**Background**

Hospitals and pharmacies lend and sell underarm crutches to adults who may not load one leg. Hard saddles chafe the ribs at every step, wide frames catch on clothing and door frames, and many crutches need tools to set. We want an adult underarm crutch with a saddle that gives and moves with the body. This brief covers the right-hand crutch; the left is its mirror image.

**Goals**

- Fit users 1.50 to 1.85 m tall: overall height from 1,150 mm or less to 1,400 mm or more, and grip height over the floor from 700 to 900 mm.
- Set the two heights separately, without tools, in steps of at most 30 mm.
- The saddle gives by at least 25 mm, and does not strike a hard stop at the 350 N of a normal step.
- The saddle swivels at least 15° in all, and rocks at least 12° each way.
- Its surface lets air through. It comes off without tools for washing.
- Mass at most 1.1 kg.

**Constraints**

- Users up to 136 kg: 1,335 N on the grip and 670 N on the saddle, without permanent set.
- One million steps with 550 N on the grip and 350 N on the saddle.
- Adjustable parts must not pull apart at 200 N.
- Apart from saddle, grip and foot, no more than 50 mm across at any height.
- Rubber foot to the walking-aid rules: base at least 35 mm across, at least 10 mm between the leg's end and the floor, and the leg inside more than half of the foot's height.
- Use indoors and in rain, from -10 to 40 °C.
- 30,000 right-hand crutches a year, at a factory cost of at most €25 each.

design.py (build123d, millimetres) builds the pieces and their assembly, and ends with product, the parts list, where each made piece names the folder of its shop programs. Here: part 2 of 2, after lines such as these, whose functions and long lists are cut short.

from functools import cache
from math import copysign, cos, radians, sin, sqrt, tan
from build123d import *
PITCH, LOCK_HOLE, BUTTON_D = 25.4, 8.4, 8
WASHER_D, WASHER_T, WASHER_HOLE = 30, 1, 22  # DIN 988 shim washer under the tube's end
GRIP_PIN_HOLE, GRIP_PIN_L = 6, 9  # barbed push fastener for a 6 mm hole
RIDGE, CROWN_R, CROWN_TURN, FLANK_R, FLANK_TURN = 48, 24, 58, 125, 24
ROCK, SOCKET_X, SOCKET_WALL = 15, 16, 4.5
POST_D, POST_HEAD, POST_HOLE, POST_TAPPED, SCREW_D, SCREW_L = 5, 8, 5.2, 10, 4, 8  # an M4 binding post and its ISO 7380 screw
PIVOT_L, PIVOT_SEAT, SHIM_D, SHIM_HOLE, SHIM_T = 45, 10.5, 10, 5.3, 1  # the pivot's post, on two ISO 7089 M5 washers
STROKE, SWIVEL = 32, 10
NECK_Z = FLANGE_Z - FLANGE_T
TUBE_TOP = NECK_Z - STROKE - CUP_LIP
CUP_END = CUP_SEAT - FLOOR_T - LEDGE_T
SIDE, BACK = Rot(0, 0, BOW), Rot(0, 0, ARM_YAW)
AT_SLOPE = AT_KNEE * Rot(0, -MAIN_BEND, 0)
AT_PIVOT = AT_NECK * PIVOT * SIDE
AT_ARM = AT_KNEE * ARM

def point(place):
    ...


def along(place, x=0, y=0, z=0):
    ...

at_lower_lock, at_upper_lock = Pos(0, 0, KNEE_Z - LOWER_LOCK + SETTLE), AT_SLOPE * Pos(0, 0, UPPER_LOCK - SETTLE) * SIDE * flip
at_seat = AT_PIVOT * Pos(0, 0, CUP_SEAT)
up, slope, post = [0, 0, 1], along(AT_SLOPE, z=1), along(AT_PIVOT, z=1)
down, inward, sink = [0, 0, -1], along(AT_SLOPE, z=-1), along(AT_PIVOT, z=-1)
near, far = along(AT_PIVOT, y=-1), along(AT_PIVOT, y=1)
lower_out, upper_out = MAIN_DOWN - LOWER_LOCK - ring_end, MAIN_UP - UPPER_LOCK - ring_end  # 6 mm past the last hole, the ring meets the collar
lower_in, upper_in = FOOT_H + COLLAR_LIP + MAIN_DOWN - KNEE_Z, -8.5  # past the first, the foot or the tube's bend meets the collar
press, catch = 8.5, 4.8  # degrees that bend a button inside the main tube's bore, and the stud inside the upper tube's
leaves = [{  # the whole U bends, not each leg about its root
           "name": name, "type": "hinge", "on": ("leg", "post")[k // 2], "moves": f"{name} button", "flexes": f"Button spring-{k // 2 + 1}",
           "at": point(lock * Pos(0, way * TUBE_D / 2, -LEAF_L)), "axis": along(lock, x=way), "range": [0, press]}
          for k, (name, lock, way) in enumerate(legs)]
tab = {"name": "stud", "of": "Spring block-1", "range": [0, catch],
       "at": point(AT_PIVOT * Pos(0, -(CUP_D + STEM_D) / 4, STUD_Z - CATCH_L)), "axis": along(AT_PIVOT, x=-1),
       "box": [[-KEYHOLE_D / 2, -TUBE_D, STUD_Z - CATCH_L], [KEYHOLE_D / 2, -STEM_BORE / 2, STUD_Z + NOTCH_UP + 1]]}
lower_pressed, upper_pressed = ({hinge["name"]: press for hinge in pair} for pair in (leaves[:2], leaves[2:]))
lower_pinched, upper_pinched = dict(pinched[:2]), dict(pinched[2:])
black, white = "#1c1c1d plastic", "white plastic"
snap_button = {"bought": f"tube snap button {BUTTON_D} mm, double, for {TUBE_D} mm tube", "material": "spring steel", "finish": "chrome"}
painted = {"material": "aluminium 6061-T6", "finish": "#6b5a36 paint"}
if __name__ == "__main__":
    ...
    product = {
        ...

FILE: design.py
        "pieces": {
            "Main tube": {"folder": "main_tube", **painted},
            "Grip arm": {"folder": "grip_arm", **painted},
            "Lower tube": {"folder": "lower_tube", "material": "aluminium 6061-T6", "finish": "anodised aluminium"},
            "Upper tube": {"folder": "upper_tube", "material": "aluminium 6061-T6", "finish": "anodised aluminium"},
            "Grip": {"folder": "grip", "material": "foam", "finish": black},  # firm self-skinning polyurethane
            "Collar": {"folder": "collar", "material": "acetal (POM)", "finish": white},
            "Guide plug": {"folder": "guide_plug", "material": "acetal (POM)", "finish": white},
            "Stop ring": {"folder": "stop_ring", "material": "acetal (POM)", "finish": white},
            "Foot": {"folder": "foot", "material": "rubber NR", "finish": "black rubber"},
            "Foot core": {"folder": "foot_core", "material": "PA6-GF30", "finish": black},
            "Saddle frame": {"folder": "saddle_frame", "material": "PA6-GF30", "finish": black},
            "Membrane": {"folder": "membrane", "material": "TPU", "finish": black},  # a suspension grade: 60 Shore D, modulus 200 MPa
            "Stem": {"folder": "stem", "material": "PA6-GF30", "finish": black},
            "Centring pad": {"folder": "centring_pad", "material": "foam", "finish": black},
            "Spring block": {"folder": "spring_block", "material": "acetal (POM)", "finish": black},
            "Block cover": {"folder": "block_cover", "material": "acetal (POM)", "finish": black},
            "Spring": {"folder": "spring", "material": "spring steel", "finish": "zinc steel"},
            "Bumper": {"folder": "bumper", "material": "TPU", "finish": black},  # 90 Shore A
            "Button spring": {**snap_button, "grams": 7, "flexible": True},
            "Button": {**snap_button, "grams": 1.5},  # a hollow head
            "Foot washer": {"bought": f"shim washer DIN 988, {WASHER_HOLE} x {WASHER_D} x {WASHER_T}", "material": "zinc steel", "finish": "zinc steel",
                            "grams": 2.6},
            "Grip fastener": {"bought": f"barbed push fastener for a {GRIP_PIN_HOLE} mm hole, grip 4", "material": "PA6", "finish": black, "grams": 0.3},
            "Label": {"bought": "printed polyurethane label 30 x 60, 'Lean on the crutch only when all 4 buttons stand out'", "material": "TPU",
                      "finish": white, "grams": 0.4},
            "Pivot post": {"bought": f"binding post M{SCREW_D}, barrel {POST_D} x {PIVOT_L}, head {POST_HEAD}", "material": "steel C45",
                           "finish": "blackened steel", "grams": 6.6,
                           "threads": [{"male": False, "d": SCREW_D, "pitch": 0.7, "from": [0, 0, -PIVOT_L], "to": [0, 0, POST_TAPPED - PIVOT_L]}]},
            "Post screw": {"bought": f"ISO7380 M{SCREW_D}x{SCREW_L}", "finish": "blackened steel"},  # with a locking patch
            "Pivot washer": {"bought": f"ISO7089 M{POST_D}", "finish": "blackened steel"},
        },
        "bodies": {
            "frame": ["Main tube-1", "Grip arm-1", "Grip-1", "Grip fastener-1", "Label-1", "Collar-1", "Collar-2"],
            "leg": ["Lower tube-1", "Button spring-1", "Stop ring-1", "Guide plug-1", "Foot-1", "Foot core-1", "Foot washer-1"],
            "post": ["Upper tube-1", "Button spring-2", "Stop ring-2", "Guide plug-2"],
            **{hinge["moves"]: [f"Button-{k}"] for k, hinge in enumerate(leaves, 1)},
            "cup": ["Spring block-1", "Block cover-1"],
            "stem": ["Stem-1", "Bumper-1", "Spring-1"],
            "saddle": ["Saddle frame-1", "Membrane-1", "Centring pad-1", "Pivot washer-1", "Pivot washer-2", "Pivot post-1", "Post screw-1"],
        },
        "joins": [
            ["Grip arm-1", "Main tube-1", "weld"],  # TIG, all round
            ["Grip-1", "Grip arm-1", "press"], ["Grip fastener-1", "Grip arm-1", "snap"], ["Label-1", "Main tube-1", "glue"],
            ["Collar-1", "Main tube-1", "snap"], ["Collar-2", "Main tube-1", "snap"],
            *[[f"{piece}-{k}", tube, "snap"] for k, tube in ((1, "Lower tube-1"), (2, "Upper tube-1")) for piece in ("Guide plug", "Stop ring")],
            ["Button spring-1", "Lower tube-1", "clamp"], ["Button spring-2", "Upper tube-1", "clamp"],  # bought clips that press on the bore
            ["Foot-1", "Foot core-1", "overmould"], ["Foot-1", "Lower tube-1", "press"],
            ["Spring block-1", "Block cover-1", "weld"],  # ultrasonic: a shear joint down both sides, drawn with the interference that melts
            ["Bumper-1", "Stem-1", "press"], ["Membrane-1", "Saddle frame-1", "snap"], ["Centring pad-1", "Saddle frame-1", "glue"],
        ],
        "limbs": [tab],
        "joints": [
            # Height and reach hold only at the holes, every PITCH from 0
            {"name": "height", "type": "slide", "on": "frame", "moves": "leg", "at": point(at_lower_lock), "axis": down, "range": [lower_in, lower_out],
             "after": lower_pressed, "holds_by": ["Button-1", "Main tube-1"]},
            {"name": "reach", "type": "slide", "on": "frame", "moves": "post", "at": point(at_upper_lock), "axis": slope, "range": [upper_in, upper_out],
             "after": upper_pressed, "holds_by": ["Button-3", "Main tube-1"]},
            *leaves,
            {"name": "release", "type": "slide", "on": "post", "moves": "cup", "at": point(at_seat), "axis": post, "range": [0, TUBE_TOP - CUP_END + 5],
             "after": {"stud": catch}, "comes_out": True, "holds_by": ["Spring block-1", "Upper tube-1"]},
            {"name": "cushion", "type": "turn-slide", "on": "cup", "moves": "stem", "at": point(AT_PIVOT), "axis": sink,
             "range": {"slide": [0, STROKE], "turn": [-SWIVEL, SWIVEL]}},
            {"name": "rocking", "type": "hinge", "on": "stem", "moves": "saddle", "at": point(AT_PIVOT), "axis": far, "range": [-ROCK, ROCK],
             "holds_by": ["Centring pad-1", "Stem-1"]},  # the pad keeps no setting, but springs the unloaded saddle back to level
        ],
        "stops": [
            {"joint": "height", "at": lower_in, "between": ["Foot-1", "Collar-1"]},
            {"joint": "height", "at": lower_out, "between": ["Stop ring-1", "Collar-1"]},
            {"joint": "reach", "at": upper_in, "between": ["Upper tube-1", "Collar-2"]},
            {"joint": "reach", "at": upper_out, "between": ["Stop ring-2", "Collar-2"]},
            {"joint": "release", "at": 0, "between": ["Block cover-1", "Upper tube-1"]},
            *[{"joint": "cushion.slide", "at": at, "between": ["Stem-1", "Block cover-1"]} for at in (0, STROKE)],
            *[{"joint": "cushion.turn", "at": way * SWIVEL, "between": ["Stem-1", "Block cover-1"]} for way in (-1, 1)],
            *[{"joint": "rocking", "at": way * ROCK, "between": ["Saddle frame-1", "Stem-1"]} for way in (-1, 1)],
        ],
        "followers": [{"joint": hinge["name"], "between": [f"Button-{k}", "Main tube-1"], "toward": -1} for k, hinge in enumerate(leaves, 1)],
        "bends": [["Centring pad-1", "Stem-1"], ["Bumper-1", "Spring block-1"]],
        "springs": [{"copy": "Spring-1", "from": ["cup", point(at_seat)], "to": ["stem", point(AT_PIVOT * Pos(0, 0, NECK_Z))]}],
        "order": [
            {"group": "frame", "steps": [
                {"put": ["Main tube-1"]},
                {"put": ["Grip arm-1"], "from": along(AT_ARM, x=1), "travel": 40},
                {"put": ["Grip-1"], "from": along(AT_ARM, x=1), "travel": 150},
                {"put": ["Grip fastener-1"], "from": along(AT_ARM, z=-1), "travel": 30},
                {"put": ["Label-1"], "from": [1, 0, 0], "travel": 30}]},
            {"group": "foot", "steps": [
                {"put": ["Foot core-1"]},
                {"put": ["Foot-1"], "from": down, "travel": 65},  # moulded round the core, not pushed on
                {"put": ["Foot washer-1"], "from": up, "travel": 45}]},
            {"group": "leg", "steps": [
                {"put": ["Button spring-1", "Button-1", "Button-2"]},
                {"put": ["Lower tube-1"], "from": down, "travel": 130, "aside": lower_pinched},
                {"put": ["Collar-1"], "from": down, "travel": 125},
                {"put": ["Stop ring-1"], "from": along(BACK, x=1), "travel": 35},
                {"put": ["Guide plug-1"], "from": up, "travel": 25},
                {"put": ["@foot"], "from": down, "travel": 45},
                {"put": ["@frame"], "from": up, "travel": 410, "aside": lower_pinched}]},
            {"group": "yoke", "steps": [
                {"put": ["Saddle frame-1"]},
                {"put": ["Centring pad-1"], "from": sink, "travel": 100}]},
            {"group": "saddle", "steps": [
                {"put": ["Stem-1"]},
                {"put": ["Bumper-1"], "from": sink, "travel": 90},
                {"put": ["Spring-1"], "from": sink, "travel": 110},
                {"put": ["Block cover-1"], "from": far, "travel": 25},
                {"put": ["Spring block-1"], "from": near, "travel": 25},
                {"put": ["@yoke"], "from": post, "travel": 100},
                {"put": ["Pivot washer-1"], "from": near, "travel": 25},
                {"put": ["Pivot post-1"], "from": near, "travel": 70},
                {"put": ["Pivot washer-2"], "from": far, "travel": 30},
                {"put": ["Post screw-1"], "from": far, "travel": 35},
                {"put": ["Membrane-1"], "from": post, "travel": 150}]},  # warm, it is stretched over the pegs and its hem over the rim
            {"put": ["Button spring-2", "Button-3", "Button-4"]},
            {"put": ["Upper tube-1"], "from": slope, "travel": 112, "aside": upper_pinched},
            {"put": ["Collar-2"], "from": inward, "travel": 210, "aside": upper_pinched},
            {"put": ["Stop ring-2"], "from": along(AT_SLOPE * SIDE * BACK, x=1), "travel": 35},
            {"put": ["Guide plug-2"], "from": inward, "travel": 25},
            {"put": ["@leg"], "from": inward, "travel": 225, "aside": upper_pinched},
            {"put": ["@saddle"], "from": post, "travel": 100},
        ],
        "show": [
            {"move": {"cushion.slide": STROKE}, "seconds": 0.7},
            {"move": {"rocking": ROCK, "cushion.turn": SWIVEL}, "seconds": 0.5},
            {"move": {"rocking": -ROCK, "cushion.turn": -SWIVEL}, "seconds": 0.8},
            {"move": {"rocking": 0, "cushion.turn": 0, "cushion.slide": 0}, "seconds": 0.7},
            {"move": lower_pressed | upper_pressed, "seconds": 0.4},
            {"move": {"height": 8 * PITCH, "reach": 4 * PITCH}, "seconds": 1.6},
            {"move": dict.fromkeys(lower_pressed | upper_pressed, 0), "seconds": 0.3},
            {"move": {"cushion.slide": STROKE}, "seconds": 0.5},
            {"move": {"cushion.slide": 0}, "seconds": 0.5},
        ],
        "carries": [  # all of a 136 kg user on the grip, and half on the saddle's mesh
            {"on": ["Grip-1"], "newtons": 1335},
            {"on": ["Membrane-1"], "newtons": 670, "way": sink, "at": point(AT_PIVOT * Pos(0, 0, RIDGE))}],
        "stands": False,
        "spec": {"size": [None, None, 1045], "grams": 900},
    }
